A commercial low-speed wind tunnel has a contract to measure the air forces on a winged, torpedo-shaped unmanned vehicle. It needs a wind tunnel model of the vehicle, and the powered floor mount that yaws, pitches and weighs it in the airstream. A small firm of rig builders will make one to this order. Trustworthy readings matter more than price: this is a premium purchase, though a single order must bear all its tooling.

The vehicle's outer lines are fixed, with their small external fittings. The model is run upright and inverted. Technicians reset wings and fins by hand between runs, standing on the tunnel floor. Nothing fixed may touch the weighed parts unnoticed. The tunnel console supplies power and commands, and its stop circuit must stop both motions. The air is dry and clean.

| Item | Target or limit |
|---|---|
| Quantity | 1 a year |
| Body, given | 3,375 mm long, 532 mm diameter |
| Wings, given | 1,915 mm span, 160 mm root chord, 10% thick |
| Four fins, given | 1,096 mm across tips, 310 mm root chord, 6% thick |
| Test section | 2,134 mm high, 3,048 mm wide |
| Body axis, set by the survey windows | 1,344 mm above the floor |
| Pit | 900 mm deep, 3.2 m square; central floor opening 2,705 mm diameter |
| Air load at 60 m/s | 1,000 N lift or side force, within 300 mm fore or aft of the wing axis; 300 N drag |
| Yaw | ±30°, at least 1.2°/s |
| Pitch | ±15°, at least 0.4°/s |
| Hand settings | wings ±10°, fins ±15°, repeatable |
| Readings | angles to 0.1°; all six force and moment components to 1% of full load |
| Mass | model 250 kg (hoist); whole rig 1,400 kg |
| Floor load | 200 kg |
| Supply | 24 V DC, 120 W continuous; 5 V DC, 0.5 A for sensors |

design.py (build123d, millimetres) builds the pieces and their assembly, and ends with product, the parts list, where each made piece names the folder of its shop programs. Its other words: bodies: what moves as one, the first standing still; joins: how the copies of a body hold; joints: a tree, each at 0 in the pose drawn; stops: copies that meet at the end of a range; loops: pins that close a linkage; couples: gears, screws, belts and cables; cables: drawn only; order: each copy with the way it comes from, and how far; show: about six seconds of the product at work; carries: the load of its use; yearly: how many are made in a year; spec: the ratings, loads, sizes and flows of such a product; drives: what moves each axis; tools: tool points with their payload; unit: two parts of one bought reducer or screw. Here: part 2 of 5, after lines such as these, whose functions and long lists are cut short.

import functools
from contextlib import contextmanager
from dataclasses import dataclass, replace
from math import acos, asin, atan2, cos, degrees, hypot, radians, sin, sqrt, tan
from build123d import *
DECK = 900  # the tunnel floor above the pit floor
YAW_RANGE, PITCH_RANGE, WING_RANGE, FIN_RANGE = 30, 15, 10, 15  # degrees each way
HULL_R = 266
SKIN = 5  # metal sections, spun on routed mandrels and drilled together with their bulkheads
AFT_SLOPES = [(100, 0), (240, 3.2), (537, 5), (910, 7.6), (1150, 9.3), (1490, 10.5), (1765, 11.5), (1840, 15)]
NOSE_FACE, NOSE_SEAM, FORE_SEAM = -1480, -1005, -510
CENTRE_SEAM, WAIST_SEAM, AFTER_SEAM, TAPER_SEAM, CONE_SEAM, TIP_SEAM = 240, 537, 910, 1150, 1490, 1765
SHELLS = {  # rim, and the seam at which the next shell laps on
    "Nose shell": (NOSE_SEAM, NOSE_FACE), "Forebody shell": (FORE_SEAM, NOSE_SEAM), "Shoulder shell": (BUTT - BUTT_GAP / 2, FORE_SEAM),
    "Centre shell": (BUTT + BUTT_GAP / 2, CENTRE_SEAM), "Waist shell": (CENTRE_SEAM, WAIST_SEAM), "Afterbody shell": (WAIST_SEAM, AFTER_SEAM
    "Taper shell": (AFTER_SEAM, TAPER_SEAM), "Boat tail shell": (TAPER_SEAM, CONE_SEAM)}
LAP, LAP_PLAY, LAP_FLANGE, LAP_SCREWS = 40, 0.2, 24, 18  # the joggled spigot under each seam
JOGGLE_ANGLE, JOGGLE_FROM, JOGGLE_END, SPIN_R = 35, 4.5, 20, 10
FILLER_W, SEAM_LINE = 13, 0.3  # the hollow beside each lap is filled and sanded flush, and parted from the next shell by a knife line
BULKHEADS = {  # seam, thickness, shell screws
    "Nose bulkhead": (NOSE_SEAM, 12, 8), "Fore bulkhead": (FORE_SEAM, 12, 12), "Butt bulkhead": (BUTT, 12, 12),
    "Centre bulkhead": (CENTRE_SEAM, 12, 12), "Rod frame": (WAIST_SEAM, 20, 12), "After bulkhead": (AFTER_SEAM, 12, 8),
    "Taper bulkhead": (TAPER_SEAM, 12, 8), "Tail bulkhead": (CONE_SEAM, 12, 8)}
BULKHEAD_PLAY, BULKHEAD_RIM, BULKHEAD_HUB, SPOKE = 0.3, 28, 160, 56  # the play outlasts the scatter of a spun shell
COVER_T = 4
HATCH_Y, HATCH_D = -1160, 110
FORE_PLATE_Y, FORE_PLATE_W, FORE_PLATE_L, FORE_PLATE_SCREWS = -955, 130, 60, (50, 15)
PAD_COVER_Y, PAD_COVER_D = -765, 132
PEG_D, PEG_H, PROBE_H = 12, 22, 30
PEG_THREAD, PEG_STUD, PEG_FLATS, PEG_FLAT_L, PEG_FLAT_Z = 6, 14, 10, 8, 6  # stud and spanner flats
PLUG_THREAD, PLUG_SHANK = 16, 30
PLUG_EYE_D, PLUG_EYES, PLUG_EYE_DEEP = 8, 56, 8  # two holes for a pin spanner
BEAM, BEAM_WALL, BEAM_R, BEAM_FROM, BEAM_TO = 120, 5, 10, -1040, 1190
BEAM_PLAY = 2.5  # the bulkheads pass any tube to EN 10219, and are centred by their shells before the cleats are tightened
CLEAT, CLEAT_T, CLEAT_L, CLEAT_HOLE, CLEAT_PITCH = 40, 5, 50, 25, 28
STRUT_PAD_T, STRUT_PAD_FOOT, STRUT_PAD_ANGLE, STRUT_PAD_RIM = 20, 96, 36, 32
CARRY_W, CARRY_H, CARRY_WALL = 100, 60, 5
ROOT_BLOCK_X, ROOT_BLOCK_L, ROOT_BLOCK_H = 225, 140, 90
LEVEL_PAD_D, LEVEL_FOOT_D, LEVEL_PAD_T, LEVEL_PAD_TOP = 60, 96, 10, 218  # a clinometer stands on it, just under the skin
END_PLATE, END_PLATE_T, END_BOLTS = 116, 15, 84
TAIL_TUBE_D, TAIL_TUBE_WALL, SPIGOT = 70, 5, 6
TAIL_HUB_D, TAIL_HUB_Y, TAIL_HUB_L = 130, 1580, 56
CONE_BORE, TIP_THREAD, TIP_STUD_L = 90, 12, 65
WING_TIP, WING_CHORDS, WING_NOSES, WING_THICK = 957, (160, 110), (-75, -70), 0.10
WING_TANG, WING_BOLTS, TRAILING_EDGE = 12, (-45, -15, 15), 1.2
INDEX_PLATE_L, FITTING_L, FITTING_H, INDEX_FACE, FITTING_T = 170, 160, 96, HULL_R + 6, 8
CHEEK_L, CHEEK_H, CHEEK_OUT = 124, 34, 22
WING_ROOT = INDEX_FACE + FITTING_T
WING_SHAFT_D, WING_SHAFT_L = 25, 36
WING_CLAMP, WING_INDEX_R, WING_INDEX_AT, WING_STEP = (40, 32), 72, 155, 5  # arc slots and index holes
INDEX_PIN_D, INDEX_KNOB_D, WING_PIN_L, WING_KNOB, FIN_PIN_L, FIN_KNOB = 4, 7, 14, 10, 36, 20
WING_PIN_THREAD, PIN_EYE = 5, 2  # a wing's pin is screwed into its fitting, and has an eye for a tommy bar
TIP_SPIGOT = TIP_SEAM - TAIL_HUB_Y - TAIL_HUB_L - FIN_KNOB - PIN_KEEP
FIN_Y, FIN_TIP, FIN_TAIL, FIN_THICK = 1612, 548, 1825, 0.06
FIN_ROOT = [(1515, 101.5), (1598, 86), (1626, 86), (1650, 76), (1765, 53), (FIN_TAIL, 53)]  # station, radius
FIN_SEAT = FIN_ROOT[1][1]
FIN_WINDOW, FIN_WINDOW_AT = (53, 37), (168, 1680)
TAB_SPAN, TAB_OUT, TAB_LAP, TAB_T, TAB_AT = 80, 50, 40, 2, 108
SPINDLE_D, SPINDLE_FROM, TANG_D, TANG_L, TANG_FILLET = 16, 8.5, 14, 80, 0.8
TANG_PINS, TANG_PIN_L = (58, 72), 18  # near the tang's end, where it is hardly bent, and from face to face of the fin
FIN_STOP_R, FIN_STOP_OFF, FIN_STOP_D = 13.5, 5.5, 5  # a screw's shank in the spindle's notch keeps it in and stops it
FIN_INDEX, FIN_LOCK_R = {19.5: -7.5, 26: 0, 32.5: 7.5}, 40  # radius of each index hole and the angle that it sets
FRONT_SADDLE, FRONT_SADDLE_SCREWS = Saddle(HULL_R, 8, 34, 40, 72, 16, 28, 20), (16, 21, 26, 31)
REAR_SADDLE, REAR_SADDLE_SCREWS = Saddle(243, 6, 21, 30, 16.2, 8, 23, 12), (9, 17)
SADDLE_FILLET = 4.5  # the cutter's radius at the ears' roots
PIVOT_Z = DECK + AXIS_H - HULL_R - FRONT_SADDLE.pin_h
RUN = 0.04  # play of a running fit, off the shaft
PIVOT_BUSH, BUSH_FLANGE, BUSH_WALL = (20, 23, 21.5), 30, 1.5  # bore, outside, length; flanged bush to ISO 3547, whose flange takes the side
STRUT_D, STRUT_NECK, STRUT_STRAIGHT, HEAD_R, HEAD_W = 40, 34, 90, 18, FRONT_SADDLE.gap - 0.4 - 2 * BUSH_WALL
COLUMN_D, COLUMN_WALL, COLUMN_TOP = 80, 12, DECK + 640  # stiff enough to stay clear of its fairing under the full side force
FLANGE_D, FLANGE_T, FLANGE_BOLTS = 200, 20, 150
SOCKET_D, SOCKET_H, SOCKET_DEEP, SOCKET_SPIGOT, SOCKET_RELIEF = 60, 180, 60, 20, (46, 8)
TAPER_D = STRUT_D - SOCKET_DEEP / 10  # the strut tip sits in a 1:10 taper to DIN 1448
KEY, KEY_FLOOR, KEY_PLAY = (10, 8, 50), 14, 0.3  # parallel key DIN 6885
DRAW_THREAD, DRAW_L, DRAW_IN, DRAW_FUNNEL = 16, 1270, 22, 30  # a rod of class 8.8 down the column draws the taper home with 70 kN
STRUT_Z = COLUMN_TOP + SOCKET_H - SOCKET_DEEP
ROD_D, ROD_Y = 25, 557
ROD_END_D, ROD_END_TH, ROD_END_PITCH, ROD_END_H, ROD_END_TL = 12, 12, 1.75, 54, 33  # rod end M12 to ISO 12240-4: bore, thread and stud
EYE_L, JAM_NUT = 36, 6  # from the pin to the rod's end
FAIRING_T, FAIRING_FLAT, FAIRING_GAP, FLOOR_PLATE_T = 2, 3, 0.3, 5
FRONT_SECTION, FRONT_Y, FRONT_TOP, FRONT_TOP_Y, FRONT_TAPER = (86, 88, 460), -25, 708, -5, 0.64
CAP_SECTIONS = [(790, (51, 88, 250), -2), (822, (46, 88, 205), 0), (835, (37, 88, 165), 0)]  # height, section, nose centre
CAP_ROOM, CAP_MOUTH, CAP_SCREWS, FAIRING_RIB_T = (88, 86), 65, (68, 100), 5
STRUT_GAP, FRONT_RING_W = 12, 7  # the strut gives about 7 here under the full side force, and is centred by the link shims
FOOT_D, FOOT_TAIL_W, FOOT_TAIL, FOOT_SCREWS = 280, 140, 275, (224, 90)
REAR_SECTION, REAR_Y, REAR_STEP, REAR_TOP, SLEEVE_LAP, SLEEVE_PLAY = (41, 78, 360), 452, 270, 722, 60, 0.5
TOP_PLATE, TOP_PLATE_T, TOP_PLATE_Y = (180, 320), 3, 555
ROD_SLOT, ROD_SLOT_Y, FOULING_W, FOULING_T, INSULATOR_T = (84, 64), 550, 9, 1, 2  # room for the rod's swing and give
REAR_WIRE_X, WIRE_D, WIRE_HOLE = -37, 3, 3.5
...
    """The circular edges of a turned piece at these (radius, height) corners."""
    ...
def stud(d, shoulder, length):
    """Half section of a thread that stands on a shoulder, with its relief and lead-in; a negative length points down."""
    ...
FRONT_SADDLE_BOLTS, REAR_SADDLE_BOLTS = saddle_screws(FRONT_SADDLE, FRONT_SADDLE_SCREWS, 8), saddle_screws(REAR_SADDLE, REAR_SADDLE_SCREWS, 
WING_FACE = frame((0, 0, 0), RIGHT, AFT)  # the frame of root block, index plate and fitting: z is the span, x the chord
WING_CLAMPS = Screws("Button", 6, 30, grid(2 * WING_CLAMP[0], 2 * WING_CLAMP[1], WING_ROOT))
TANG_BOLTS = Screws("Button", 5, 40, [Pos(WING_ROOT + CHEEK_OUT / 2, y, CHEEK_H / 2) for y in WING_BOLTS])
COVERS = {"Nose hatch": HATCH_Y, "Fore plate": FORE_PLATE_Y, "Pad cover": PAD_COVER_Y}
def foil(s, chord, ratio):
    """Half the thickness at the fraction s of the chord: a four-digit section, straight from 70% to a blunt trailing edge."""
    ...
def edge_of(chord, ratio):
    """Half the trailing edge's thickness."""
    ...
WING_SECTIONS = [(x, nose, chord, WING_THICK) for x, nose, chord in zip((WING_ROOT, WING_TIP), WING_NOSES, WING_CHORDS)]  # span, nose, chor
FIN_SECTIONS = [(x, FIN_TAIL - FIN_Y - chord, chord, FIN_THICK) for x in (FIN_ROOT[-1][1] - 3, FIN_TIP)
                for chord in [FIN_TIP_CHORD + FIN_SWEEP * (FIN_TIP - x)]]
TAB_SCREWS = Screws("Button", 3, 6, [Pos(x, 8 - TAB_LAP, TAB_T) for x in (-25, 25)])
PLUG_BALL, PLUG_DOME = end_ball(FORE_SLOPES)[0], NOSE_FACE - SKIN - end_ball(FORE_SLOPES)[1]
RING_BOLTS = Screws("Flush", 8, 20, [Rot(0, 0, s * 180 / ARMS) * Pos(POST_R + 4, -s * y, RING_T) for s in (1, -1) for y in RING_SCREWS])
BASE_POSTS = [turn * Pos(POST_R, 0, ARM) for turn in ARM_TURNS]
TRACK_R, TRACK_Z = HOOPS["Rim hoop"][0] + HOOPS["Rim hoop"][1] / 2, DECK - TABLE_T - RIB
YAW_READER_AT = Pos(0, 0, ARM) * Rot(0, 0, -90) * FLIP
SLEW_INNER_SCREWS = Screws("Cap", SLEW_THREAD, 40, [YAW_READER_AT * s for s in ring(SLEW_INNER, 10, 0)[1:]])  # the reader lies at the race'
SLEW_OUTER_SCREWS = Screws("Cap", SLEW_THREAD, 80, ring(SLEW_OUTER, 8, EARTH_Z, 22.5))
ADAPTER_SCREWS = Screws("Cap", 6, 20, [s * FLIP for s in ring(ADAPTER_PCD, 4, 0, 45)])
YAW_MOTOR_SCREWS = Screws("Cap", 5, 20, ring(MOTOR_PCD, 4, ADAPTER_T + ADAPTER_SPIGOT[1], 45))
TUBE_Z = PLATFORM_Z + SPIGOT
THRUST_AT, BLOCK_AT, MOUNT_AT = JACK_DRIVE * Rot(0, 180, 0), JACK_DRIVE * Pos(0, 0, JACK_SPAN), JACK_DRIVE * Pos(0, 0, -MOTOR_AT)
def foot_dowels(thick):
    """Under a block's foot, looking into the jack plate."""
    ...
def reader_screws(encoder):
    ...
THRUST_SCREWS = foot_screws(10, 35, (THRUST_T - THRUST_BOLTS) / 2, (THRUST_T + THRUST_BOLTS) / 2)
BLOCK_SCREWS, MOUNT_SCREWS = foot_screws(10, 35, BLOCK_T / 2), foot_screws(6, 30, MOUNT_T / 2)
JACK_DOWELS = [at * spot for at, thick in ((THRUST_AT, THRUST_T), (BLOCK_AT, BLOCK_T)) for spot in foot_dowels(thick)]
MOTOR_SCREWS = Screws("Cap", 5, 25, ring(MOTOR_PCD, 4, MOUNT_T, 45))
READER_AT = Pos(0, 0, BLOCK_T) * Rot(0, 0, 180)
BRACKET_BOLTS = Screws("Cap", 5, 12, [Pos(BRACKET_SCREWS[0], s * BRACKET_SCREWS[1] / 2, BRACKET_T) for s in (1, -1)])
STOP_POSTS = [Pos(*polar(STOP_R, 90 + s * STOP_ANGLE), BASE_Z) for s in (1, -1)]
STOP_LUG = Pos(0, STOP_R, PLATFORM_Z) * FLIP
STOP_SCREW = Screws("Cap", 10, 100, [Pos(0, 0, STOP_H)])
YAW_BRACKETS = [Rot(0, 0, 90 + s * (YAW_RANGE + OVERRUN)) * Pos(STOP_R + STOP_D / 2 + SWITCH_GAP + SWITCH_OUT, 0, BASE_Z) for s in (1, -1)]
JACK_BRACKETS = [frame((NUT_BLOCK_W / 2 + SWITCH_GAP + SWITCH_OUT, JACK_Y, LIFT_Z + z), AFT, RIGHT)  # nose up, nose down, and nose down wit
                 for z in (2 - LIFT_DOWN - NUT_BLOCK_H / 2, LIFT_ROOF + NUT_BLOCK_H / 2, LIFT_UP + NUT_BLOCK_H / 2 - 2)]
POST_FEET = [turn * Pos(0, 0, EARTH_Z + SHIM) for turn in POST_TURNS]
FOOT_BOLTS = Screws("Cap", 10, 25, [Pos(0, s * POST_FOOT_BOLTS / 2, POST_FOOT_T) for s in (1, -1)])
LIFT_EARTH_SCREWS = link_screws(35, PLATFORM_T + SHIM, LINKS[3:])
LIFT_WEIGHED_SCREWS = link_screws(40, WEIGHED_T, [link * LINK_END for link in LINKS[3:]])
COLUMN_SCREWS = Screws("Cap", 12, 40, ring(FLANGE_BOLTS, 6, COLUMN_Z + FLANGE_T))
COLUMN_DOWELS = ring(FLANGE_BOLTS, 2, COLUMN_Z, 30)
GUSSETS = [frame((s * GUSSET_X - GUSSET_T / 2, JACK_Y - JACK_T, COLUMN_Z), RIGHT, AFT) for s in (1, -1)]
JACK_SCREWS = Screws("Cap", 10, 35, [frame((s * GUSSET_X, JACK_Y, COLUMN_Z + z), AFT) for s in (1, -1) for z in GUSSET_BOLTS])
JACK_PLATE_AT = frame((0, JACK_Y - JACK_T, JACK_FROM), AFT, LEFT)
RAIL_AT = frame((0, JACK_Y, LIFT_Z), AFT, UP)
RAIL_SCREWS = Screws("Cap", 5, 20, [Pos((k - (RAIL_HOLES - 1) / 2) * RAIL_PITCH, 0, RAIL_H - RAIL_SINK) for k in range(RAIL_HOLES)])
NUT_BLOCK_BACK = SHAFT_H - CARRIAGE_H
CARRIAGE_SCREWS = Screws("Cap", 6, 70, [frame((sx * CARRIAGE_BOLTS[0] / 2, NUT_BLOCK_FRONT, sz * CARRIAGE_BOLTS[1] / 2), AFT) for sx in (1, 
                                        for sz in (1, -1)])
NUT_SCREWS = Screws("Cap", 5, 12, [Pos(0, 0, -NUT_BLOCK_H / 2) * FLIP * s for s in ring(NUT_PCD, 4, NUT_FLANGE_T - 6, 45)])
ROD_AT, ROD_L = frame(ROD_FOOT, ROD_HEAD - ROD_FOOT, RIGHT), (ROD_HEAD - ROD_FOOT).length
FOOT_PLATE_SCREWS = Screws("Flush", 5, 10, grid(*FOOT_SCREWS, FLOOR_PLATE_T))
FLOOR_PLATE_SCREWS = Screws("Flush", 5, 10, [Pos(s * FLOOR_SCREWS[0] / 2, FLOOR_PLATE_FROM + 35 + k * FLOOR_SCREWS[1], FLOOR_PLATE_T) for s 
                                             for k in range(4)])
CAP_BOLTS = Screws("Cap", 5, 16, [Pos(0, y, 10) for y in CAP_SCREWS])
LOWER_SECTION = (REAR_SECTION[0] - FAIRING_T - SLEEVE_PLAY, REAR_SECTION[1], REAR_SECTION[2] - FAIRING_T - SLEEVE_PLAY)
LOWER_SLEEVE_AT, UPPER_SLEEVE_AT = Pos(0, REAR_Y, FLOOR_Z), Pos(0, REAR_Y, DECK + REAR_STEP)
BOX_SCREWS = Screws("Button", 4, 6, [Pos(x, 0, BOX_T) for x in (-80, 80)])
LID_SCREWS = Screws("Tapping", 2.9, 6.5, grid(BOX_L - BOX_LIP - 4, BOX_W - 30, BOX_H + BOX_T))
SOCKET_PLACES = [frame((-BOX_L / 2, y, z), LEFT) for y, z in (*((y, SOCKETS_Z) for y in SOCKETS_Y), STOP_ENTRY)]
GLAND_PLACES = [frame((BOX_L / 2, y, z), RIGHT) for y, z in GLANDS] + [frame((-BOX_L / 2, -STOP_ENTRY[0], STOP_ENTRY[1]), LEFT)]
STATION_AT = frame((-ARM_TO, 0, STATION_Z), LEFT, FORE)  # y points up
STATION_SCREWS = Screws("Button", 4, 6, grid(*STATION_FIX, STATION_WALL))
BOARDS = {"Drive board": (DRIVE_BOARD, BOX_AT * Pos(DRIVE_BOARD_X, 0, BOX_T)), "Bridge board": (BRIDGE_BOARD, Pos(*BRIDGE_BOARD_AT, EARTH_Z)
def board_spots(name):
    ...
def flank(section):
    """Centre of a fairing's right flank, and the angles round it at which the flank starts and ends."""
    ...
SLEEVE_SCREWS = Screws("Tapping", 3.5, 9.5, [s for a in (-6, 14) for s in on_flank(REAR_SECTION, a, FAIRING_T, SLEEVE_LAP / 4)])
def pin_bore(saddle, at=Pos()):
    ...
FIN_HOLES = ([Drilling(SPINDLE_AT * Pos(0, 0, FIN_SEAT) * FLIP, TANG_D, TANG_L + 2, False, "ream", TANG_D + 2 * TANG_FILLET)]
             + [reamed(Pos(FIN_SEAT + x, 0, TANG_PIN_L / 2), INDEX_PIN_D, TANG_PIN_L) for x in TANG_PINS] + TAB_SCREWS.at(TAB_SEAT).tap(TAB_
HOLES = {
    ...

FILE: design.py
    "Root fitting": seen_from(WING_FACE, TANG_BOLTS.clear(CHEEK_H))
    + [tapped(Pos(*polar(WING_INDEX_R, s * WING_INDEX_AT), WING_ROOT), WING_PIN_THREAD, FITTING_T, True) for s in (1, -1)],
    "Wing pin": [Drilling(frame((INDEX_KNOB_D / 2, 0, WING_KNOB - 4), RIGHT), PIN_EYE, INDEX_KNOB_D)],
    "Nose plug": [Drilling(s, PLUG_EYE_D, PLUG_EYE_DEEP + 3, False) for s in ring(PLUG_EYES, 2, PLUG_DOME - 3, 45)],
    "Anchor lug": [Drilling(Pos(0, 0, LUG_T), LUG_HOLE, LUG_T)],
    "Wing": TANG_BOLTS.clear(WING_TANG, (CHEEK_H - WING_TANG) / 2),
    "Fin": FIN_HOLES, "Lower fin": FIN_HOLES,
    "Fin spindle": [reamed(frame((0, TANG_D / 2, FIN_SEAT + z), AFT), INDEX_PIN_D, TANG_D) for z in TANG_PINS]
    + [reamed(Rot(0, 0, a) * frame((SPINDLE_D / 2, 0, r), RIGHT), INDEX_PIN_D, SPINDLE_D) for r, a in FIN_INDEX.items()],
    "Fin tab": TAB_SCREWS.clear(TAB_T),
    "Base plate": seen_from(Pos(0, 0, ARM), SLEW_INNER_SCREWS.clear(BASE_T) + reader_screws(YAW_ENCODER).at(YAW_READER_AT).tap(READER[2] - READER_SINK)
                            + STOP_SCREW.at(*STOP_POSTS).tap(STOP_H, BASE_T) + BRACKET_BOLTS.at(*YAW_BRACKETS).tap(BRACKET_T)),
    "Base post": seen_from(BASE_POSTS[ARMS // 2], STATION_SCREWS.at(STATION_AT).tap(STATION_WALL, ARM_WALL)),
    "Base arm": [tapped(frame((0, ARM / 2, -BOX_X - s.position.X - ARM_FROM), AFT), BOX_SCREWS.d, ARM_WALL, True) for s in BOX_SCREWS.seats],
    "Post cap": [tapped(Pos(0, s * y, POST_CAP_T), 8, POST_CAP_T, True) for s in (1, -1) for y in RING_SCREWS],
    "Roller block": [reamed(Pos(), ROLLER_COLLAR[0], ROLLER_LEG)],
    "Floor ring": RING_BOLTS.clear(RING_T),
    "Yaw hub": seen_from(Pos(0, 0, HUB_Z), SLEW_OUTER_SCREWS.clear(PLATFORM_Z - HUB_Z, PLATFORM_T)),
    "Motor adapter": ADAPTER_SCREWS.clear(ADAPTER_T) + YAW_MOTOR_SCREWS.clear(ADAPTER_T + ADAPTER_SPIGOT[1]),
    "Thrust block": THRUST_SCREWS.clear(BLOCK_FOOT_H) + [reamed(s, DOWEL_D, DOWEL_L - JACK_T + 1, False) for s in foot_dowels(THRUST_T)],
    "Bearing block": BLOCK_SCREWS.clear(BLOCK_FOOT_H) + [reamed(s, DOWEL_D, DOWEL_L - JACK_T + 1, False) for s in foot_dowels(BLOCK_T)]
    + reader_screws(JACK_ENCODER).at(READER_AT).tap(READER[2] - READER_SINK),
    "Motor mount": MOUNT_SCREWS.clear(BLOCK_FOOT_H) + MOTOR_SCREWS.clear(MOUNT_T),
    "Switch bracket": BRACKET_BOLTS.clear(BRACKET_T) + [Drilling(frame((0, 0, SWITCH_H), LEFT), SWITCH_D + 0.5, BRACKET_T)],
    "Platform": seen_from(Pos(0, 0, PLATFORM_Z), SLEW_OUTER_SCREWS.clear(PLATFORM_T) + LIFT_EARTH_SCREWS.clear(PLATFORM_T)
                          + STOP_SCREW.at(STOP_LUG).tap(STOP_H, PLATFORM_T) + FOOT_BOLTS.at(*POST_FEET).tap(POST_FOOT_T + SHIM, PLATFORM_T)
                          + [tapped(BOARDS["Bridge board"][1] * s, 3, 8) for s in board_spots("Bridge board")]),
    "Short link post": [Drilling(frame((LINK_POST / 2, 0, SHORT_POST), RIGHT), LINK_HOLE, LINK_POST)],
    "Long link post": [Drilling(frame((LINK_POST / 2, 0, LONG_POST), RIGHT), LINK_HOLE, LINK_POST)],
    "Lock post": [Drilling(Pos(0, 0, LOCK_POST_H), LOCK_BUSH[0], LOCK_BUSH[1], False)],
    "Lock bush": [tapped(Pos(), LOCK_THREAD, LOCK_BUSH[1], True)],
    "Weighed plate": seen_from(Pos(0, 0, WEIGHED_Z), LIFT_WEIGHED_SCREWS.clear(WEIGHED_T) + COLUMN_SCREWS.tap(FLANGE_T, WEIGHED_T)
                               + [reamed(s, DOWEL_D, WEIGHED_T) for s in COLUMN_DOWELS])
    + [Drilling(Pos(x, y, WEIGHED_T), LOCK_HOLE, WEIGHED_T) for x, y in LOCKS]
    + [Drilling(Pos(0, 0, WEIGHED_T), CLEARANCE[DRAW_THREAD], WEIGHED_T, sink=DRAW_FUNNEL)],
    "Gusset": seen_from(GUSSETS[0], JACK_SCREWS.tap(JACK_T)[:2]),
    "Jack plate": seen_from(JACK_PLATE_AT, JACK_SCREWS.clear(JACK_T) + RAIL_SCREWS.at(RAIL_AT).tap(RAIL_H - RAIL_SINK, JACK_T)
                            + THRUST_SCREWS.at(THRUST_AT).tap(BLOCK_FOOT_H, JACK_T) + BLOCK_SCREWS.at(BLOCK_AT).tap(BLOCK_FOOT_H, JACK_T)
                            + MOUNT_SCREWS.at(MOUNT_AT).tap(BLOCK_FOOT_H) + [reamed(s * FLIP, DOWEL_D, JACK_T) for s in JACK_DOWELS]
                            + BRACKET_BOLTS.at(*JACK_BRACKETS).tap(BRACKET_T)),
    "Nut block": CARRIAGE_SCREWS.clear(NUT_BLOCK_FRONT + NUT_BLOCK_BACK) + NUT_SCREWS.tap(NUT_FLANGE_T - 6) + [pin_bore(REAR_SADDLE, Pos(0, ROD_Y - SCREW_Y, CLEVIS_Z))],
    "Column flange": seen_from(Pos(0, 0, COLUMN_Z), COLUMN_SCREWS.clear(FLANGE_T) + [reamed(s * FLIP, DOWEL_D, FLANGE_T) for s in COLUMN_DOWELS]),
    "Strut tip": [tapped(FLIP, DRAW_THREAD, DRAW_IN + 2)],
    "Pitch rod": [tapped(end, ROD_END_TH, ROD_END_TL - JAM_NUT) for end in (FLIP, Pos(0, 0, ROD_L - 2 * EYE_L))],
    "Front turntable": [h for h in FOOT_PLATE_SCREWS.at(Pos(0, 0, TABLE_T)).tap(FLOOR_PLATE_T, TABLE_T) if h.at.position.Y < 0],
    "Rear turntable": [h for s in (FOOT_PLATE_SCREWS, FLOOR_PLATE_SCREWS) for h in s.at(Pos(0, 0, TABLE_T)).tap(FLOOR_PLATE_T, TABLE_T) if h.at.position.Y > 0]
    + [Drilling(Pos(0, DECK_WIRE_Y, TABLE_T), DECK_WIRE_WAY, TABLE_T)],
    "Post foot": FOOT_BOLTS.clear(POST_FOOT_T),
    "Foot shim": FOOT_BOLTS.clear(SHIM, POST_FOOT_T - SHIM),
    "Fairing foot": FOOT_PLATE_SCREWS.clear(FLOOR_PLATE_T) + [Drilling(Pos(0, DECK_WIRE_Y, FLOOR_PLATE_T), DECK_WIRE_WAY, FLOOR_PLATE_T)],
    "Fairing rib": CAP_BOLTS.at(Pos(0, 0, FAIRING_RIB_T)).tap(10, FAIRING_RIB_T) + [Drilling(Pos(0, CAP_WIRE_Y, FAIRING_RIB_T), CAP_WIRE_WAY, FAIRING_RIB_T)],
    "Floor plate": FLOOR_PLATE_SCREWS.clear(FLOOR_PLATE_T),
    "Upper sleeve": SLEEVE_SCREWS.clear(FAIRING_T),
    "Lower sleeve": seen_from(LOWER_SLEEVE_AT, SLEEVE_SCREWS.at(UPPER_SLEEVE_AT).pilot(FAIRING_T + SLEEVE_PLAY, FAIRING_T)),
    "Control box": BOX_SCREWS.clear(BOX_T) + LID_SCREWS.pilot(BOX_T, BOX_T) + [Drilling(Pos(DRIVE_BOARD_X, 0, BOX_T) * s, CLEARANCE[3], BOX_T)
                                                                               for s in board_spots("Drive board")]
    + [Drilling(p, SOCKET_HOLE, BOX_T) for p in SOCKET_PLACES] + [Drilling(p, GLAND_HOLE, BOX_T) for p in GLAND_PLACES],
    "Control lid": LID_SCREWS.clear(BOX_T),
}


# ================================================================ the model's pieces
def meridian(name, out):
    """A spun shell's line in (radius, z), from its centre hole to its rim: the inside."""
    rim, seam = SHELLS[name]
    way, face = way_of(seam), shell_frame(name).position.Y

    def flat(r, y):
        return r, way * (face - y)

    if seam == NOSE_FACE:
        start = seam + JOGGLE_END / 2
        corners, radii = [(hull_r(seam - out, SKIN - out), seam - out)], [SPIN_R + out]
    else:
        start = seam - way * JOGGLE_END
        crest = JOGGLE_FROM + (SKIN + LAP_PLAY) / tan(radians(JOGGLE_ANGLE)) - out * tan(radians(JOGGLE_ANGLE / 2))
        corners, radii = [*spigot_line(seam, out), hull_point(seam - way * crest, SKIN - out)], [SPIN_R + out, SPIN_R + SKIN - out, SPIN_R + out]
    with BuildLine() as line:
        FilletPolyline((shell_hole(name) / 2, -out), *(flat(*p) for p in corners), flat(*hull_point(start, SKIN - out)), radius=radii)
        add(hull_line(start, rim + way * LAP, SKIN - out, flat))
        Line(*(flat(*hull_point(y, SKIN - out)) for y in (rim + way * LAP, rim)))  # the lap seats cone on cone
    return line.wire()


def shell_section(name):
    inside, outside = meridian(name, 0), meridian(name, SKIN)
    ends = [[v for v in (w @ 0, w @ 1)] for w in (inside, outside)]
    with BuildSketch() as section:
        with BuildLine():
            add([inside, outside])
            for a, b in zip(*(sorted(e, key=lambda v: v.Y) for e in ends)):
                Line(a, b)
        make_face()
    return section.sketch


def make_shell(name):
    with BuildPart() as shell:
        with BuildSketch(Plane.XZ):
            add(shell_section(name))
        revolve(axis=Axis.Z)
        drill(HOLES[name])
    return shell.part


FILLERS = {name.replace("shell", "filler"): name for name in list(SHELLS)[1:]}


def make_filler(name):
    """What makes a shell's joggle up to the hull's contour."""
    shell = FILLERS[name]
    seam, face = SHELLS[shell][1], shell_frame(shell).position.Y
    line, edge = (seam - way_of(seam) * back for back in (SEAM_LINE, FILLER_W))
    corners = [hull_point(line), hull_point(line, 1.5 * SKIN), hull_point(edge, SKIN / 2), hull_point(edge)]
    with BuildPart() as filler:
        with BuildSketch(Plane.XZ):
            Polygon(*((r, abs(face - y)) for r, y in corners), align=None)
            add(shell_section(shell), mode=Mode.SUBTRACT)
        revolve(axis=Axis.Z)
    return filler.part


def make_bulkhead(name):
    seam, thick, _ = BULKHEADS[name]
    window = bulkhead_r(name, thick) - BULKHEAD_RIM
    with BuildPart() as bulkhead:
        revolve(outline([(0, 0), (bulkhead_r(name, 0), 0), (bulkhead_r(name, thick), thick), (0, thick)]), Axis.Z)
        with BuildSketch():
            if window > 0.9 * BULKHEAD_HUB:
                Circle(window)
                for size in ((2 * window, SPOKE), (SPOKE, 2 * window)):
                    Rectangle(*size, mode=Mode.SUBTRACT)
                Circle(BULKHEAD_HUB * 0.7, mode=Mode.SUBTRACT)
                fillet(vertices(), 10)
            if seam == CONE_SEAM:
                Circle(TAIL_TUBE_D / 2 + 0.2)
            else:
                RectangleRounded(BEAM + BEAM_PLAY, BEAM + BEAM_PLAY, BEAM_R - 2)
        extrude(amount=thick, mode=Mode.SUBTRACT)
        drill(HOLES[name])
    return bulkhead.part


def make_box_tube(width, height, wall, length, holes=()):
    with BuildPart() as tube:
        with BuildSketch():
            RectangleRounded(width, height, 2 * wall)
            RectangleRounded(width - 2 * wall, height - 2 * wall, wall, mode=Mode.SUBTRACT)
        extrude(amount=length)
        if holes:
            drill(holes)
    return tube.part


def make_round_tube(diameter, wall, length):
    with BuildPart() as tube:
        Cylinder(diameter / 2, length, align=ON)
        Hole(diameter / 2 - wall)
    return tube.part


def make_plate(name, size, thick, corner, bore=0):
    with BuildPart() as plate:
        with BuildSketch():
            RectangleRounded(*size, corner)
            if bore:
                Circle(bore / 2, mode=Mode.SUBTRACT)
        extrude(amount=thick)
        if name in HOLES:
            drill(HOLES[name])
    return plate.part


def make_backbone():
    return make_box_tube(BEAM, BEAM, BEAM_WALL, BEAM_TO - BEAM_FROM, HOLES["Backbone"])


CARRY_L = ROOT_BLOCK_X - BEAM / 2


def make_carry_through():
    return make_box_tube(CARRY_W, CARRY_H, CARRY_WALL, CARRY_L)


TAIL_TUBE_Y = BEAM_TO + END_PLATE_T - SPIGOT  # its end is the spigot in the end plate
TAIL_TUBE_L = TAIL_HUB_Y + SPIGOT - TAIL_TUBE_Y


def make_tail_tube():
    return make_round_tube(TAIL_TUBE_D, TAIL_TUBE_WALL, TAIL_TUBE_L)


def make_end_plate():
    return make_plate("End plate", (END_PLATE, END_PLATE), END_PLATE_T, BEAM_R, TAIL_TUBE_D + 0.4)


def make_tail_flange():
    return make_plate("Tail flange", (END_PLATE, END_PLATE), END_PLATE_T, BEAM_R, TAIL_TUBE_D + 0.4)


LEVEL_PAD_H = LEVEL_PAD_TOP - BEAM / 2


def make_levelling_pad():
    """Its top is scraped parallel to the hull's axis when the model is first rigged."""
    r, foot = LEVEL_PAD_D / 2, LEVEL_FOOT_D / 2
    with BuildPart() as pad:
        revolve(outline([(0, 0), (foot, 0), (foot, LEVEL_PAD_T), (r, LEVEL_PAD_T), (r, LEVEL_PAD_H), (0, LEVEL_PAD_H)]), Axis.Z)
        chamfer(rims(pad, (foot, LEVEL_PAD_T), (r, LEVEL_PAD_H)), 0.5)
        drill(HOLES["Levelling pad"])
    return pad.part


def make_cleat():
    with BuildPart() as cleat:
        extrude(outline([(0, 0), (CLEAT, 0), (CLEAT, CLEAT_T), (CLEAT_T, CLEAT_T), (CLEAT_T, CLEAT), (0, CLEAT)], Plane.XY), CLEAT_L)
        drill(HOLES["Cleat"])
    return cleat.part


def make_strut_pad():
    """Stands on the backbone and bears on the skin's inside; the origin is on the hull's axis."""
    r, foot = HULL_R - SKIN - BULKHEAD_PLAY, (STRUT_PAD_FOOT / 2, BEAM / 2)
    tip, heel = polar(r, 90 - STRUT_PAD_ANGLE), polar(r - STRUT_PAD_RIM, 90 - STRUT_PAD_ANGLE)
    with BuildPart() as pad:
        with BuildSketch():
            with BuildLine():
                Polyline(tip, heel, foot, *((-x, y) for x, y in (foot, heel, tip)))
                ThreePointArc(tip, (0, r), (-tip[0], tip[1]))
            make_face()
            with BuildSketch(mode=Mode.SUBTRACT):
                Polygon((0, BEAM / 2), (heel[0] - 22, heel[1] + 12), (22 - heel[0], heel[1] + 12), align=None)
                fillet(vertices(), 18)
        extrude(amount=STRUT_PAD_T)
        drill(HOLES["Strut pad"])
    return pad.part


def make_root_block():
    """Ends a carry-through arm; z is the span from the hull's axis."""
    with BuildPart() as block:
        with Locations((0, 0, ROOT_BLOCK_X)):
            Box(ROOT_BLOCK_L, ROOT_BLOCK_H, HULL_R, align=ON)
        Cylinder(HULL_R - SKIN - BULKHEAD_PLAY, ROOT_BLOCK_L + 2, rotation=(0, 90, 0), mode=Mode.INTERSECT)
        drill(HOLES["Root block"])
    return block.part


def make_index_plate():
    with BuildPart() as plate:
        with BuildSketch(Plane.XY.offset(INDEX_FACE)):
            RectangleRounded(INDEX_PLATE_L, FITTING_H, 12)
            Circle(WING_SHAFT_D / 2 + 0.5, mode=Mode.SUBTRACT)
        extrude(amount=-20)
        Cylinder(HULL_R, INDEX_PLATE_L + 2, rotation=(0, 90, 0), mode=Mode.SUBTRACT)
        drill(HOLES["Index plate"])
    return plate.part


CLAMP_R = hypot(*WING_CLAMP)
CLAMP_SWING = WING_RANGE - degrees((CLEARANCE[6] - 6) / 2 / CLAMP_R)  # the slots' ends stop the wing
CLAMP_ANGLES = [degrees(atan2(s.position.Y, s.position.X)) for s in WING_CLAMPS.seats]


def make_root_fitting():
    with BuildPart() as fitting:
        with BuildSketch(Plane.XY.offset(INDEX_FACE)):
            RectangleRounded(FITTING_L, FITTING_H, 12)
            for angle in CLAMP_ANGLES:
                SlotArc(Edge.make_circle(CLAMP_R, start_angle=angle - CLAMP_SWING, end_angle=angle + CLAMP_SWING), CLEARANCE[6], mode=Mode.SUBTRACT)
        extrude(amount=FITTING_T)
        with BuildSketch(Plane.XY.offset(WING_ROOT)):
            RectangleRounded(CHEEK_L, CHEEK_H, 8)
            Rectangle(CHEEK_L, WING_TANG + RUN, mode=Mode.SUBTRACT)
        extrude(amount=CHEEK_OUT)
        with Locations((0, 0, INDEX_FACE)):
            Cylinder((WING_SHAFT_D - RUN) / 2, WING_SHAFT_L, align=UNDER)
        chamfer(fitting.edges().group_by(Axis.Z)[0], 0.8)
        drill(HOLES["Root fitting"])
    return fitting.part


def foil_section(x, nose, chord, ratio):
    fractions = [0.7 * (k / 12) ** 2 for k in range(13)]
    upper = [(nose + s * chord, foil(s, chord, ratio)) for s in fractions]
    tail = (nose + chord, edge_of(chord, ratio))
    with BuildSketch(Plane.YZ.offset(x)) as section:
        with BuildLine():
            Spline(*upper[:0:-1], *((y, -z) for y, z in upper))
            Polyline(upper[-1], tail, (tail[0], -tail[1]), (upper[-1][0], -upper[-1][1]))
        make_face()
    return section.sketch


def make_wing():
    with BuildPart() as wing:
        loft([foil_section(*s) for s in WING_SECTIONS], ruled=True)
        with Locations(*(side * Pos(WING_ROOT, 0, WING_TANG / 2) for side in (Pos(), FLIP))):  # flats for the cheeks
            Box(2 * CHEEK_OUT + 1, 2 * WING_CHORDS[0], WING_TANG, align=ON, mode=Mode.SUBTRACT)
        drill(HOLES["Wing"])
    return wing.part

FIN_ROOT_LINE = [(r, y - FIN_Y) for y, r in FIN_ROOT]


def make_fin(window=False):
    (r0, y0), (r1, y1) = FIN_ROOT_LINE[0], FIN_ROOT_LINE[-1]
    with BuildPart() as fin:
        loft([foil_section(*s) for s in FIN_SECTIONS], ruled=True)
        extrude(outline([(0, y0 - 30), (r0 + 5.5, y0 - 30), *FIN_ROOT_LINE[:-1], (r1, y1 + 5), (0, y1 + 5)], Plane.XY), 20, both=True, mode=Mode.SUBTRACT)
        if window:
            with BuildSketch():
                with Locations((FIN_WINDOW_AT[0], FIN_WINDOW_AT[1] - FIN_Y)):
                    RectangleRounded(*FIN_WINDOW, 6)
            extrude(amount=20, both=True, mode=Mode.SUBTRACT)
        drill(FIN_HOLES)
    return fin.part


def make_lower_fin():
    return make_fin(window=True)


def make_fin_tab():
    with BuildPart() as tab:
        with BuildSketch():
            with Locations((0, (TAB_OUT - TAB_LAP) / 2)):
                RectangleRounded(TAB_SPAN, TAB_OUT + TAB_LAP, 2)
        extrude(amount=TAB_T)
        drill(HOLES["Fin tab"])
    return tab.part


NOTCH_W = FIN_STOP_D + 0.2
NOTCH_FLOOR = (SPINDLE_D - RUN) / 2 * sin(asin((2 * FIN_STOP_OFF - FIN_STOP_D) / (SPINDLE_D - RUN)) - radians(FIN_RANGE))


def make_fin_spindle():
    """z is the span from the hull's axis."""
    r, tang, end = (SPINDLE_D - RUN) / 2, TANG_D / 2 - 0.005, FIN_SEAT + TANG_L
    with BuildPart() as spindle:
        revolve(outline([(0, SPINDLE_FROM), (r, SPINDLE_FROM), (r, FIN_SEAT), (tang, FIN_SEAT), (tang, end), (0, end)]), Axis.Z)
        chamfer(rims(spindle, (r, SPINDLE_FROM), (tang, end)), 0.8)
        fillet(rims(spindle, (tang, FIN_SEAT)), TANG_FILLET)
        with Locations((0, NOTCH_FLOOR + SPINDLE_D / 2, FIN_STOP_R)):
            Box(2 * SPINDLE_D, SPINDLE_D, NOTCH_W, mode=Mode.SUBTRACT)
        drill(HOLES["Fin spindle"])
    return spindle.part


def make_index_pin(length, knob, neck=(), holes=()):
    r = (INDEX_PIN_D - RUN) / 2
    with BuildPart() as pin:
        revolve(outline([(0, -length), (r, -length), *(neck or [(r, 0)]), (INDEX_KNOB_D / 2, 0), (INDEX_KNOB_D / 2, knob), (0, knob)]), Axis.Z)
        chamfer(rims(pin, (r, -length), (INDEX_KNOB_D / 2, knob)), 0.5)
        if holes:
            drill(holes)
    return pin.part


def make_wing_pin():
    thread = [((INDEX_PIN_D - RUN) / 2, 0.1 - FITTING_T), *stud(WING_PIN_THREAD, 0, -FITTING_T)[3::-1]]
    return make_index_pin(WING_PIN_L, WING_KNOB, thread, HOLES["Wing pin"])


def make_fin_pin():
    return make_index_pin(FIN_PIN_L, FIN_KNOB)


TIP_TAP = tapped(Pos(0, 0, TAIL_HUB_L), TIP_THREAD, 16, True)


def make_tail_hub():
    r, seat = TAIL_HUB_D / 2 - 0.05, TAIL_TUBE_D / 2 + 0.2
    with BuildPart() as hub:
        revolve(outline([(0, SPIGOT), (seat, SPIGOT), (seat, 0), (r, 0), (r, TAIL_HUB_L), (0, TAIL_HUB_L)]), Axis.Z)
        chamfer(rims(hub, (r, 0), (r, TAIL_HUB_L), (seat, 0)), 1)
        drill(HOLES["Tail hub"] + [TIP_TAP])
    return hub.part


def make_tail_cone():
    lap, seat, end = CONE_SEAM + LAP + 2 * SKIN, TAIL_HUB_Y + TAIL_HUB_L + 0.5, TIP_SEAM
    inside = [(hull_r(CONE_SEAM, SKIN), CONE_SEAM), (hull_r(lap, SKIN), lap), (TAIL_HUB_D / 2, TAIL_HUB_Y), (TAIL_HUB_D / 2, seat), (CONE_BORE / 2, seat),
              (CONE_BORE / 2, end)]
    with BuildPart() as cone:
        revolve(outline([(r, y - CONE_SEAM) for r, y in (hull_point(CONE_SEAM), *inside, hull_point(end))]), Axis.Z)
        drill(HOLES["Tail cone"])
    return cone.part


TIP_STUD_Y = TAIL_HUB_Y + TAIL_HUB_L - 14
TIP_NUT = tapped(Pos(0, 0, -TIP_SPIGOT) * FLIP, TIP_THREAD, TIP_STUD_Y + TIP_STUD_L - TIP_SEAM + TIP_SPIGOT + 5)


def make_tail_tip():
    def flat(r, y):
        return r, y - TIP_SEAM

    (ball, tip), last, spigot = end_ball(AFT_SLOPES), AFT_SLOPES[-1][0], CONE_BORE / 2 - 0.05
    with BuildPart() as end:
        with BuildSketch(Plane.XZ):
            with BuildLine():
                add(hull_line(TIP_SEAM, last, 0, flat))
                RadiusArc(flat(*hull_point(last)), flat(0, tip), -ball)
                Polyline(flat(0, tip), (0, -TIP_SPIGOT), (spigot, -TIP_SPIGOT), (spigot, 0), flat(*hull_point(TIP_SEAM)))
            make_face()
        revolve(axis=Axis.Z)
        chamfer(rims(end, (spigot, -TIP_SPIGOT)), 1)
        drill([TIP_NUT])
    return end.part


def make_nose_plug():
    """z points forward from the nose shell's flat end."""
    rim = sqrt(PLUG_BALL ** 2 - (PLUG_BALL - PLUG_DOME + 1.5) ** 2)
    with BuildPart() as plug:
        with BuildSketch(Plane.XZ):
            with BuildLine():
                RadiusArc((rim, 1.5), (0, PLUG_DOME), -PLUG_BALL)
                Polyline((rim, 1.5), (rim, 0), *stud(PLUG_THREAD, 0, -PLUG_SHANK), (0, PLUG_DOME))
            make_face()
        revolve(axis=Axis.Z)
        drill(HOLES["Nose plug"])
    return plug.part


def make_peg(height=PEG_H, thread=PEG_THREAD, length=PEG_STUD):
    r = PEG_D / 2
    with BuildPart() as peg:
        revolve(outline([(0, height), (r, height), (r, 0), *stud(thread, 0, -length)]), Axis.Z)
        fillet(rims(peg, (r, height)), r - 2)
        with Locations(*((0, s * (PEG_FLATS + PEG_D) / 2, PEG_FLAT_Z) for s in (1, -1))):
            Box(2 * PEG_D, PEG_D, PEG_FLAT_L, mode=Mode.SUBTRACT)
    return peg.part


def make_belly_probe():
    return make_peg(PROBE_H, FRONT_SADDLE_BOLTS.d, FRONT_SADDLE_BOLTS.length)


def make_cover(name):
    """A cover that lies on the hull; the origin is the skin under its middle."""
    y, local = COVERS[name], on_hull(COVERS[name], 0).inverse()
    under, over = hull_line(y - 80, y + 80, 0), hull_line(y - 80, y + 80, -COVER_T)
    with BuildPart() as cover:
        with BuildSketch(Plane(local)):
            with BuildLine():
                add(under + over)
                Line(under[0] @ 0, over[0] @ 0)
                Line(under[-1] @ 1, over[-1] @ 1)
            make_face()
        revolve(axis=Axis.Y.located(local), revolution_arc=-180)
        with BuildSketch():
            if name == "Fore plate":
                RectangleRounded(FORE_PLATE_W, FORE_PLATE_L, 12)
            else:
                Circle((HATCH_D if name == "Nose hatch" else PAD_COVER_D) / 2)
        extrude(amount=30, both=True, mode=Mode.INTERSECT)
        drill(HOLES[name])
    return cover.part


def make_saddle(name, s):
    """The origin is the skin under the saddle's middle."""
    with BuildPart() as saddle:
        with BuildSketch(Plane.YZ.offset(s.gap / 2), Plane.YZ.offset(-s.gap / 2 - s.ear)):
            with Locations((0, s.pin_h)):
                Circle(s.width / 2)
                Rectangle(s.width, s.pin_h + s.thick, align=(Align.CENTER, Align.MAX))
        extrude(amount=s.ear)
        with Locations((0, 0, -s.radius)):
            Cylinder(s.radius + s.thick / 2, s.width + 2, rotation=(90, 0, 0), mode=Mode.SUBTRACT)
        with BuildSketch(Plane.XZ.shift_origin((0, 0, -s.radius))):
            with BuildLine():
                inner, outer = (CenterArc((0, 0), r, 90 - s.angle, 2 * s.angle) for r in (s.radius, s.radius + s.thick))
                Line(inner @ 0, outer @ 0)
                Line(inner @ 1, outer @ 1)
            make_face()
        extrude(amount=s.width / 2, both=True)
        fillet([e for e in saddle.edges().filter_by(Axis.Y) if abs(abs(abs(e.center().X) - (s.gap + s.ear) / 2) - s.ear / 2) < 0.01], SADDLE_FILLET)
        drill(HOLES[name])
    return saddle.part


def make_front_saddle():
    return make_saddle("Front saddle", FRONT_SADDLE)


def make_rear_saddle():
    return make_saddle("Rear saddle", REAR_SADDLE)


# ================================================================ struts and fairings
def pin_sizes(saddle):
    """Grip, head diameter, head height, thread and its length."""
    big = saddle is FRONT_SADDLE
    return saddle.gap + 2 * saddle.ear + 0.2, saddle.pin_d + 5, 6 if big else 5, 12 if big else 8, 19 if big else 12


def pin_flats(saddle):
    return saddle.pin_d + 1


def make_pivot_pin(saddle):
    (grip, head, head_h, thread, length), r = pin_sizes(saddle), (saddle.pin_d - RUN) / 2
    with BuildPart() as pin:
        revolve(outline([(0, head_h), (head / 2, head_h), (head / 2, 0), (r, 0), (r, -grip), *stud(thread, -grip, -length)]), Axis.Z)
        chamfer(rims(pin, (head / 2, head_h), (r, -grip)), 0.5)
        Box(2 * head, pin_flats(saddle), 2 * (grip + length), mode=Mode.INTERSECT)  # a spanner holds the head while the nut is tightened
    return pin.part


def make_front_pin():
    return make_pivot_pin(FRONT_SADDLE)


def make_rod_pin():
    return make_pivot_pin(REAR_SADDLE)


STRUT_L = PIVOT_Z - STRUT_Z
KEY_AT = frame((0, KEY_FLOOR, SOCKET_DEEP / 2), AFT, UP)


def make_key():
    with BuildPart() as key:
        with BuildSketch():
            SlotOverall(KEY[2], KEY[0])
        extrude(amount=KEY[1])
    return key.part


def make_strut_tip():
    r, small = STRUT_D / 2, TAPER_D / 2
    with BuildPart() as tip:
        revolve(outline([(0, 0), (small, 0), (r, SOCKET_DEEP), (r, STRUT_STRAIGHT), (STRUT_NECK / 2, STRUT_L - HEAD_R), (0, STRUT_L - HEAD_R)]), Axis.Z)
        chamfer(rims(tip, (small, 0)), 1)
        with BuildSketch(Plane(KEY_AT)):
            SlotOverall(KEY[2], KEY[0])
        extrude(amount=KEY[1], mode=Mode.SUBTRACT)
        with BuildSketch(Plane.YZ):
            with Locations((0, STRUT_L)):
                Circle(HEAD_R)
                Rectangle(2 * HEAD_R, HEAD_R, align=(Align.CENTER, Align.MAX))
                Circle(PIVOT_BUSH[1] / 2, mode=Mode.SUBTRACT)
        extrude(amount=HEAD_W / 2, both=True)
        chamfer([e for e in tip.edges().filter_by(GeomType.CIRCLE) if abs(e.radius - PIVOT_BUSH[1] / 2) < 0.01], BUSH_WALL)
        drill(HOLES["Strut tip"])
    return tip.part


KEYWAY_TO = KEY_FLOOR + KEY[1] + KEY_PLAY


def make_strut_socket():
    spigot, mouth, way, relief = COLUMN_D / 2 - COLUMN_WALL - 0.3, STRUT_D / 2, CLEARANCE[DRAW_THREAD] / 2, SOCKET_RELIEF[0] / 2
    seat = SOCKET_H - SOCKET_DEEP
    floor = seat - SOCKET_RELIEF[1]
    with BuildPart() as socket:
        revolve(outline([(way, -SOCKET_SPIGOT), (spigot, -SOCKET_SPIGOT), (spigot, 0), (SOCKET_D / 2, 0), (SOCKET_D / 2, SOCKET_H), (mouth, SOCKET_H),
                         (TAPER_D / 2, seat), (relief, seat), (relief, floor + 1), (TAPER_D / 2, floor + 1), (TAPER_D / 2, floor), (way, floor)]), Axis.Z)
        chamfer(rims(socket, (spigot, -SOCKET_SPIGOT), (mouth, SOCKET_H), (SOCKET_D / 2, SOCKET_H)), 1)
        with Locations((0, 0, seat - 1)):
            Box(KEYWAY_TO, KEY[0], SOCKET_DEEP + 2, align=(Align.MIN, Align.CENTER, Align.MIN), mode=Mode.SUBTRACT)
    return socket.part


COLUMN_L = COLUMN_TOP - COLUMN_Z


def make_column():
    return make_round_tube(COLUMN_D, COLUMN_WALL, COLUMN_L)


def make_column_flange():
    with BuildPart() as flange:
        Cylinder(FLANGE_D / 2, FLANGE_T, align=ON)
        Hole(COLUMN_D / 2 + 0.2)
        drill(HOLES["Column flange"])
    return flange.part


def make_pitch_rod():
    with BuildPart() as rod:
        Cylinder(ROD_D / 2, ROD_L - 2 * EYE_L, align=ON)
        drill(HOLES["Pitch rod"])
    return rod.part


def teardrop(section, out=0, size=1):
    """One face of a fairing's wall as edges, from the trailing edge round the nose and back; the origin is the nose's centre."""
    nose, half, radius = section
    centre, start, end = flank(section)
    arc = [centre * size + Vector(*polar(radius * size + out, a)) for a in (end, (start + end) / 2, start)]
    shoulder = Vector(*polar(nose * size + out, start))
    left = [Vector(-p.X, p.Y) for p in (shoulder, *arc[::-1])]
    return [Edge.make_three_point_arc(*arc), Edge.make_line(arc[2], shoulder), Edge.make_three_point_arc(shoulder, (0, -nose * size - out), left[0]),
            Edge.make_line(left[0], left[1]), Edge.make_three_point_arc(*left[1:])]


def fairing_section(section, at=Pos(), size=1, wall=True, out=FAIRING_T):
    """A fairing's wall, or all that one of its faces encloses."""
    outer, inner = teardrop(section, out, size), teardrop(section, 0, size)
    with BuildSketch(Plane(at)) as sketch:
        with BuildLine():
            add(outer)
            if wall:
                add(inner)
                Line(outer[0] @ 0, inner[0] @ 0)
                Line(outer[-1] @ 1, inner[-1] @ 1)
            else:
                Line(outer[0] @ 0, outer[-1] @ 1)
        make_face()
    return sketch.sketch


FRONT_H = FRONT_TOP - FLOOR_PLATE_T


def make_front_fairing():
    with BuildPart() as fairing:
        loft([fairing_section(FRONT_SECTION, Pos(0, FRONT_Y, 0)), fairing_section(FRONT_SECTION, Pos(0, FRONT_TOP_Y, FRONT_H), FRONT_TAPER)], ruled=True)
    return fairing.part


def make_fairing_rib():
    with BuildPart() as rib:
        extrude(fairing_section(FRONT_SECTION, Pos(0, FRONT_TOP_Y, 0), FRONT_TAPER - 0.001, False, 0), FAIRING_RIB_T, dir=UP)
        Hole(CAP_ROOM[0] / 2)
        drill(HOLES["Fairing rib"])
    return rib.part


CAP_H = CAP_SECTIONS[-1][0] - FRONT_TOP


def make_fairing_cap():
    wide, narrow = (d / 2 for d in CAP_ROOM)
    with BuildPart() as cap:
        loft([fairing_section(FRONT_SECTION, Pos(0, FRONT_TOP_Y, 0), FRONT_TAPER, False),
              *(fairing_section(s, Pos(0, y, z - FRONT_TOP), wall=False) for z, s, y in CAP_SECTIONS)])
        revolve(outline([(0, -1), (wide, -1), (wide, 50), (narrow, 90), (narrow, CAP_H - 13), (CAP_MOUTH / 2, CAP_H - 5), (CAP_MOUTH / 2, CAP_H + 1),
                         (0, CAP_H + 1)]), Axis.Z, mode=Mode.SUBTRACT)
        drill(CAP_BOLTS.clear(10) + [Drilling(Pos(0, CAP_WIRE_Y, CAP_H), CAP_WIRE_WAY, CAP_H)])
        with Locations(*CAP_BOLTS.seats):
            Cylinder(5, CAP_H, align=ON, mode=Mode.SUBTRACT)
    return cap.part


def make_fairing_foot():
    with BuildPart() as foot:
        with BuildSketch():
            Circle(FOOT_D / 2)
            Rectangle(FOOT_TAIL_W, FOOT_TAIL, align=(Align.CENTER, Align.MIN))
            Circle(STRUT_WAY / 2, mode=Mode.SUBTRACT)
        extrude(amount=FLOOR_PLATE_T)
        drill(HOLES["Fairing foot"])
    return foot.part


LOWER_H, UPPER_H = REAR_STEP + SLEEVE_LAP - FLOOR_PLATE_T, REAR_TOP - TOP_PLATE_T - REAR_STEP


def make_sleeve(name, section, height):
    with BuildPart() as sleeve:
        extrude(fairing_section(section), height, dir=UP)
        drill(HOLES[name])
    return sleeve.part


def make_lower_sleeve():
    return make_sleeve("Lower sleeve", LOWER_SECTION, LOWER_H)


def make_upper_sleeve():
    return make_sleeve("Upper sleeve", REAR_SECTION, UPPER_H)


def rod_slot(y, grow=0):
    """The way in which the rod swings; it is cut from the sketch that is open."""
    with Locations((0, y)):
        SlotOverall(ROD_SLOT[0] + grow, ROD_SLOT[1] + grow, rotation=90, mode=Mode.SUBTRACT)


def make_top_plate():
    half_w, half_l, end = TOP_PLATE[0] / 2, TOP_PLATE[1] / 2, 55
    side = ((half_l - end) ** 2 + half_w ** 2 - end ** 2) / (2 * (half_w - end))  # a four-arc oval
    knee = Vector(half_w - side, 0) + Vector(side - half_w, half_l - end).normalized() * side
    with BuildPart() as plate:
        with BuildSketch():
            with BuildLine():
                for s in (1, -1):
                    ThreePointArc((s * knee.X, -knee.Y), (s * half_w, 0), (s * knee.X, knee.Y))
                    ThreePointArc((-knee.X, s * knee.Y), (0, s * half_l), (knee.X, s * knee.Y))
            make_face()
            rod_slot(ROD_SLOT_Y - TOP_PLATE_Y, 2)
            with Locations((REAR_WIRE_X, ROD_SLOT_Y - TOP_PLATE_Y)):  # open to the slot: only the insulator touches the wire
                Rectangle(2 * WIRE_HOLE + 4, 2 * WIRE_HOLE + 2, mode=Mode.SUBTRACT)
        extrude(amount=TOP_PLATE_T)
    return plate.part


def make_rod_frame_ring(thick, wire_hole=False):
    with BuildPart() as strip:
        with BuildSketch():
            SlotOverall(ROD_SLOT[0] + 2 * FOULING_W, ROD_SLOT[1] + 2 * FOULING_W, rotation=90)
            rod_slot(0)
            if wire_hole:
                with Locations((REAR_WIRE_X, 0)):
                    Circle(WIRE_HOLE / 2, mode=Mode.SUBTRACT)
        extrude(amount=thick)
    return strip.part


def make_rear_fouling_ring():
    return make_rod_frame_ring(FOULING_T)


def make_fouling_insulator():
    return make_rod_frame_ring(INSULATOR_T, wire_hole=True)


def make_front_fouling_ring():
    with BuildPart() as strip:
        with BuildSketch():
            Circle(STRUT_D / 2 + STRUT_GAP + FRONT_RING_W)
            Rectangle(2 * CAP_WIRE_WAY, CAP_WIRE_Y + CAP_WIRE_WAY, align=(Align.CENTER, Align.MIN))  # the wire is soldered under this tab
            Circle(STRUT_D / 2 + STRUT_GAP, mode=Mode.SUBTRACT)
        extrude(amount=FOULING_T)
    return strip.part


def make_floor_plate():
    with BuildPart() as plate:
        with BuildSketch():
            with Locations((0, (FLOOR_PLATE_FROM + FLOOR_PLATE_TO) / 2)):
                RectangleRounded(FLOOR_PLATE_W, FLOOR_PLATE_TO - FLOOR_PLATE_FROM, 5)
            Rectangle(FOOT_TAIL_W + 1, 2 * FOOT_TAIL + 1, mode=Mode.SUBTRACT)
            rod_slot(ROD_SLOT_Y, 20)
        extrude(amount=FLOOR_PLATE_T)
        drill(HOLES["Floor plate"])
    return plate.part


# ================================================================ turntable and base
def make_turntable(name, way):
    with BuildPart() as half:
        with BuildSketch():
            Circle(TABLE_R)
            with Locations((0, way * (TABLE_SEAM / 2 - TABLE_R))):
                Rectangle(3 * TABLE_R, 2 * TABLE_R, mode=Mode.SUBTRACT)
            Circle(STRUT_WAY / 2, mode=Mode.SUBTRACT)
            rod_slot(ROD_SLOT_Y, 20)
        extrude(amount=TABLE_T)
        if way < 0:  # the index at which the floor ring's scale is read
            with Locations((0, 2 + TICKS[1] / 2 - TABLE_R, TABLE_T)):
                Box(0.4, TICKS[1], 0.3, align=UNDER, mode=Mode.SUBTRACT)
        drill(HOLES[name])
    return half.part


def make_front_turntable():
    return make_turntable("Front turntable", -1)


def make_rear_turntable():
    return make_turntable("Rear turntable", 1)


RIB_Z = DECK - TABLE_T - RIB / 2
TABLE_POST_L = TRACK_Z - EARTH_Z - SHIM - POST_FOOT_T


def make_table_rib():
    return make_box_tube(RIB, RIB, RIB_WALL, RIB_TO - RIB_FROM)


def make_table_post():
    return make_box_tube(RIB, RIB, RIB_WALL, TABLE_POST_L)


def make_post_foot():
    return make_plate("Post foot", POST_FOOT, POST_FOOT_T, 8)


def make_foot_shim():
    return make_plate("Foot shim", POST_FOOT, SHIM, 8)


def make_hoop(name):
    """Half of a hoop."""
    radius, thick = HOOPS[name]
    with BuildPart() as hoop:
        with BuildSketch(Plane.XZ):
            with Locations((radius, RIB / 2)):
                Rectangle(thick, RIB)
        revolve(axis=Axis.Z, revolution_arc=180)
    return hoop.part


def make_seam_bar():
    return make_plate("Seam bar", SEAM_BAR[:2], SEAM_BAR[2], 4)


RING_HALF = 180 / ARMS - 0.02
RING_TICKS = [(a, TICKS[a % 5 == 0]) for a in range(1 - 180 // ARMS, 180 // ARMS)]  # a degree scale


def make_floor_ring():
    with BuildPart() as segment:
        with BuildSketch():
            with BuildLine():
                inner, outer = (CenterArc((0, 0), r, -RING_HALF, 2 * RING_HALF) for r in (RING_IN, RING_OUT))
                Line(inner @ 0, outer @ 0)
                Line(inner @ 1, outer @ 1)
            make_face()
        extrude(amount=RING_T)
        with BuildSketch(Plane.XY.offset(RING_T)):
            for angle, length in RING_TICKS:
                with Locations(Rot(0, 0, angle) * Pos(RING_IN + 2 + length / 2, 0)):
                    Rectangle(length, 0.4)
        extrude(amount=-0.3, mode=Mode.SUBTRACT)
        drill(HOLES["Floor ring"])
    return segment.part


def make_base_plate():
    return make_plate("Base plate", (BASE, BASE), BASE_T, 60, BASE_HOLE)


def make_base_arm():
    return make_box_tube(ARM, ARM, ARM_WALL, ARM_TO - ARM_FROM, HOLES["Base arm"])


def make_base_post():
    return make_box_tube(ARM, ARM, ARM_WALL, POST_TOP - ARM, HOLES["Base post"])


def make_post_cap():
    return make_plate("Post cap", (POST_CAP[0] + 4, POST_CAP[1]), POST_CAP_T, 5)


def make_roller_block():
    """An angle whose leg stands off the post, with room behind it for the roller's nut."""
    back, (shelf, bottom) = TRACK_R + ARM - ARM_TO, ROLLER_SHELF
    with BuildPart() as block:
        with BuildSketch(Plane.YZ):
            Polygon((-ROLLER_LEG, 0), (-ROLLER_LEG, -ROLLER_LEG), (shelf, -ROLLER_LEG), (shelf, back), (bottom, back), (bottom, 0), align=None)
            fillet([v for v in vertices() if (v.X, v.Y) == (shelf, -ROLLER_LEG)], ROLLER_FILLET)
        extrude(amount=ROLLER_BLOCK_W / 2, both=True)
        drill(HOLES["Roller block"])
    return block.part


# ================================================================ yaw joint and drives
def make_yaw_hub():
    bore, under, over, r, top = TUBE_D / 2, SLEW_D / 2 - 0.02, HUB_SPIGOT / 2, SLEW_RING / 2, PLATFORM_Z - HUB_Z
    with BuildPart() as hub:
        revolve(outline([(bore, -SPIGOT), (under, -SPIGOT), (under, 0), (r, 0), (r, top), (over, top), (over, top + SPIGOT), (bore, top + SPIGOT)]), Axis.Z)
        chamfer(rims(hub, (under, -SPIGOT), (over, top + SPIGOT), (r, 0), (r, top), (bore, -SPIGOT), (bore, top + SPIGOT)), 1)
        drill(HOLES["Yaw hub"])
    return hub.part


TUBE_L = TUBE_Z - ARM + ENCODER_STUB


def make_encoder_tube():
    """Is bonded into the yaw hub, leads the cables through the slewing drive, and carries the encoder's ring under the base plate."""
    bore, collar, fit, body, seat = TUBE_BORE / 2, TUBE_COLLAR[0] / 2, (TUBE_D - RUN) / 2, TUBE_D / 2 - 0.5, YAW_ENCODER.bore / 2 - 0.01
    hub_end, shoulder, top = HUB_Z - SPIGOT - TUBE_Z, ARM - TUBE_Z, TUBE_COLLAR[1]
    with BuildPart() as tube:
        revolve(outline([(bore, -TUBE_L), (seat, -TUBE_L), (seat, shoulder), (body, shoulder), (body, hub_end), (fit, hub_end + 2), (fit, 0), (collar, 0),
                         (collar, top), (bore, top)]), Axis.Z)
        chamfer(rims(tube, (seat, -TUBE_L), (collar, top)), 0.5)
        chamfer(rims(tube, (bore, -TUBE_L), (bore, top)), 1)
    return tube.part


def make_motor_adapter():
    bore, r, spigot, top = MOTOR_BOSS / 2 + 0.05, ADAPTER_D / 2, (ADAPTER_SPIGOT[0] - RUN) / 2, ADAPTER_T + ADAPTER_SPIGOT[1]
    with BuildPart() as adapter:
        revolve(outline([(bore, 0), (r, 0), (r, ADAPTER_T), (spigot, ADAPTER_T), (spigot, top), (bore, top)]), Axis.Z)
        chamfer(rims(adapter, (bore, 0), (r, 0), (spigot, top)), 0.5)
        drill(HOLES["Motor adapter"])
    return adapter.part


def make_pedestal(name, thick, bore, seats=()):
    """`seats` are (diameter, depth, frame) of the wider bores in its faces."""
    w, foot, heel = BLOCK_W / 2, BLOCK_FOOT / 2, BLOCK_FOOT_H - SHAFT_H
    side = [(foot, -SHAFT_H), (foot, heel), (w, heel), (w, BLOCK_TOP)]
    with BuildPart() as pedestal:
        with BuildSketch():
            Polygon(*side, *((-x, y) for x, y in side[::-1]), align=None)
            fillet(vertices().group_by(Axis.Y)[-1], 12)
            fillet([v for v in vertices() if abs(v.Y - heel) < 0.01 and abs(v.X) < foot - 1], PEDESTAL_FILLET)
            Circle(bore / 2, mode=Mode.SUBTRACT)
        extrude(amount=thick)
        for d, deep, face in seats:
            with Locations(face):
                Cylinder(d / 2, deep, align=UNDER, mode=Mode.SUBTRACT)
            chamfer(rims(pedestal, (d / 2, face.position.Z)), 0.5)
        drill(HOLES[name])
    return pedestal.part


def make_thrust_block():
    return make_pedestal("Thrust block", THRUST_T, BLOCK_LIP, [(BEARING_SEAT, BEARING_W, face) for face in (FLIP, Pos(0, 0, THRUST_T))])


def make_bearing_block():
    return make_pedestal("Bearing block", BLOCK_T, END_BUSH[1], [(BLOCK_LIP, BLOCK_T - END_BUSH[2], Pos(0, 0, BLOCK_T))])


def make_motor_mount():
    return make_pedestal("Motor mount", MOUNT_T, MOTOR_BOSS + 0.1)


def make_anchor_lug():
    with BuildPart() as lug:
        with BuildSketch():
            Rectangle(*LUG)
            fillet(vertices().group_by(Axis.Y)[-1], 15)
        extrude(amount=LUG_T)
        drill(HOLES["Anchor lug"])
    return lug.part
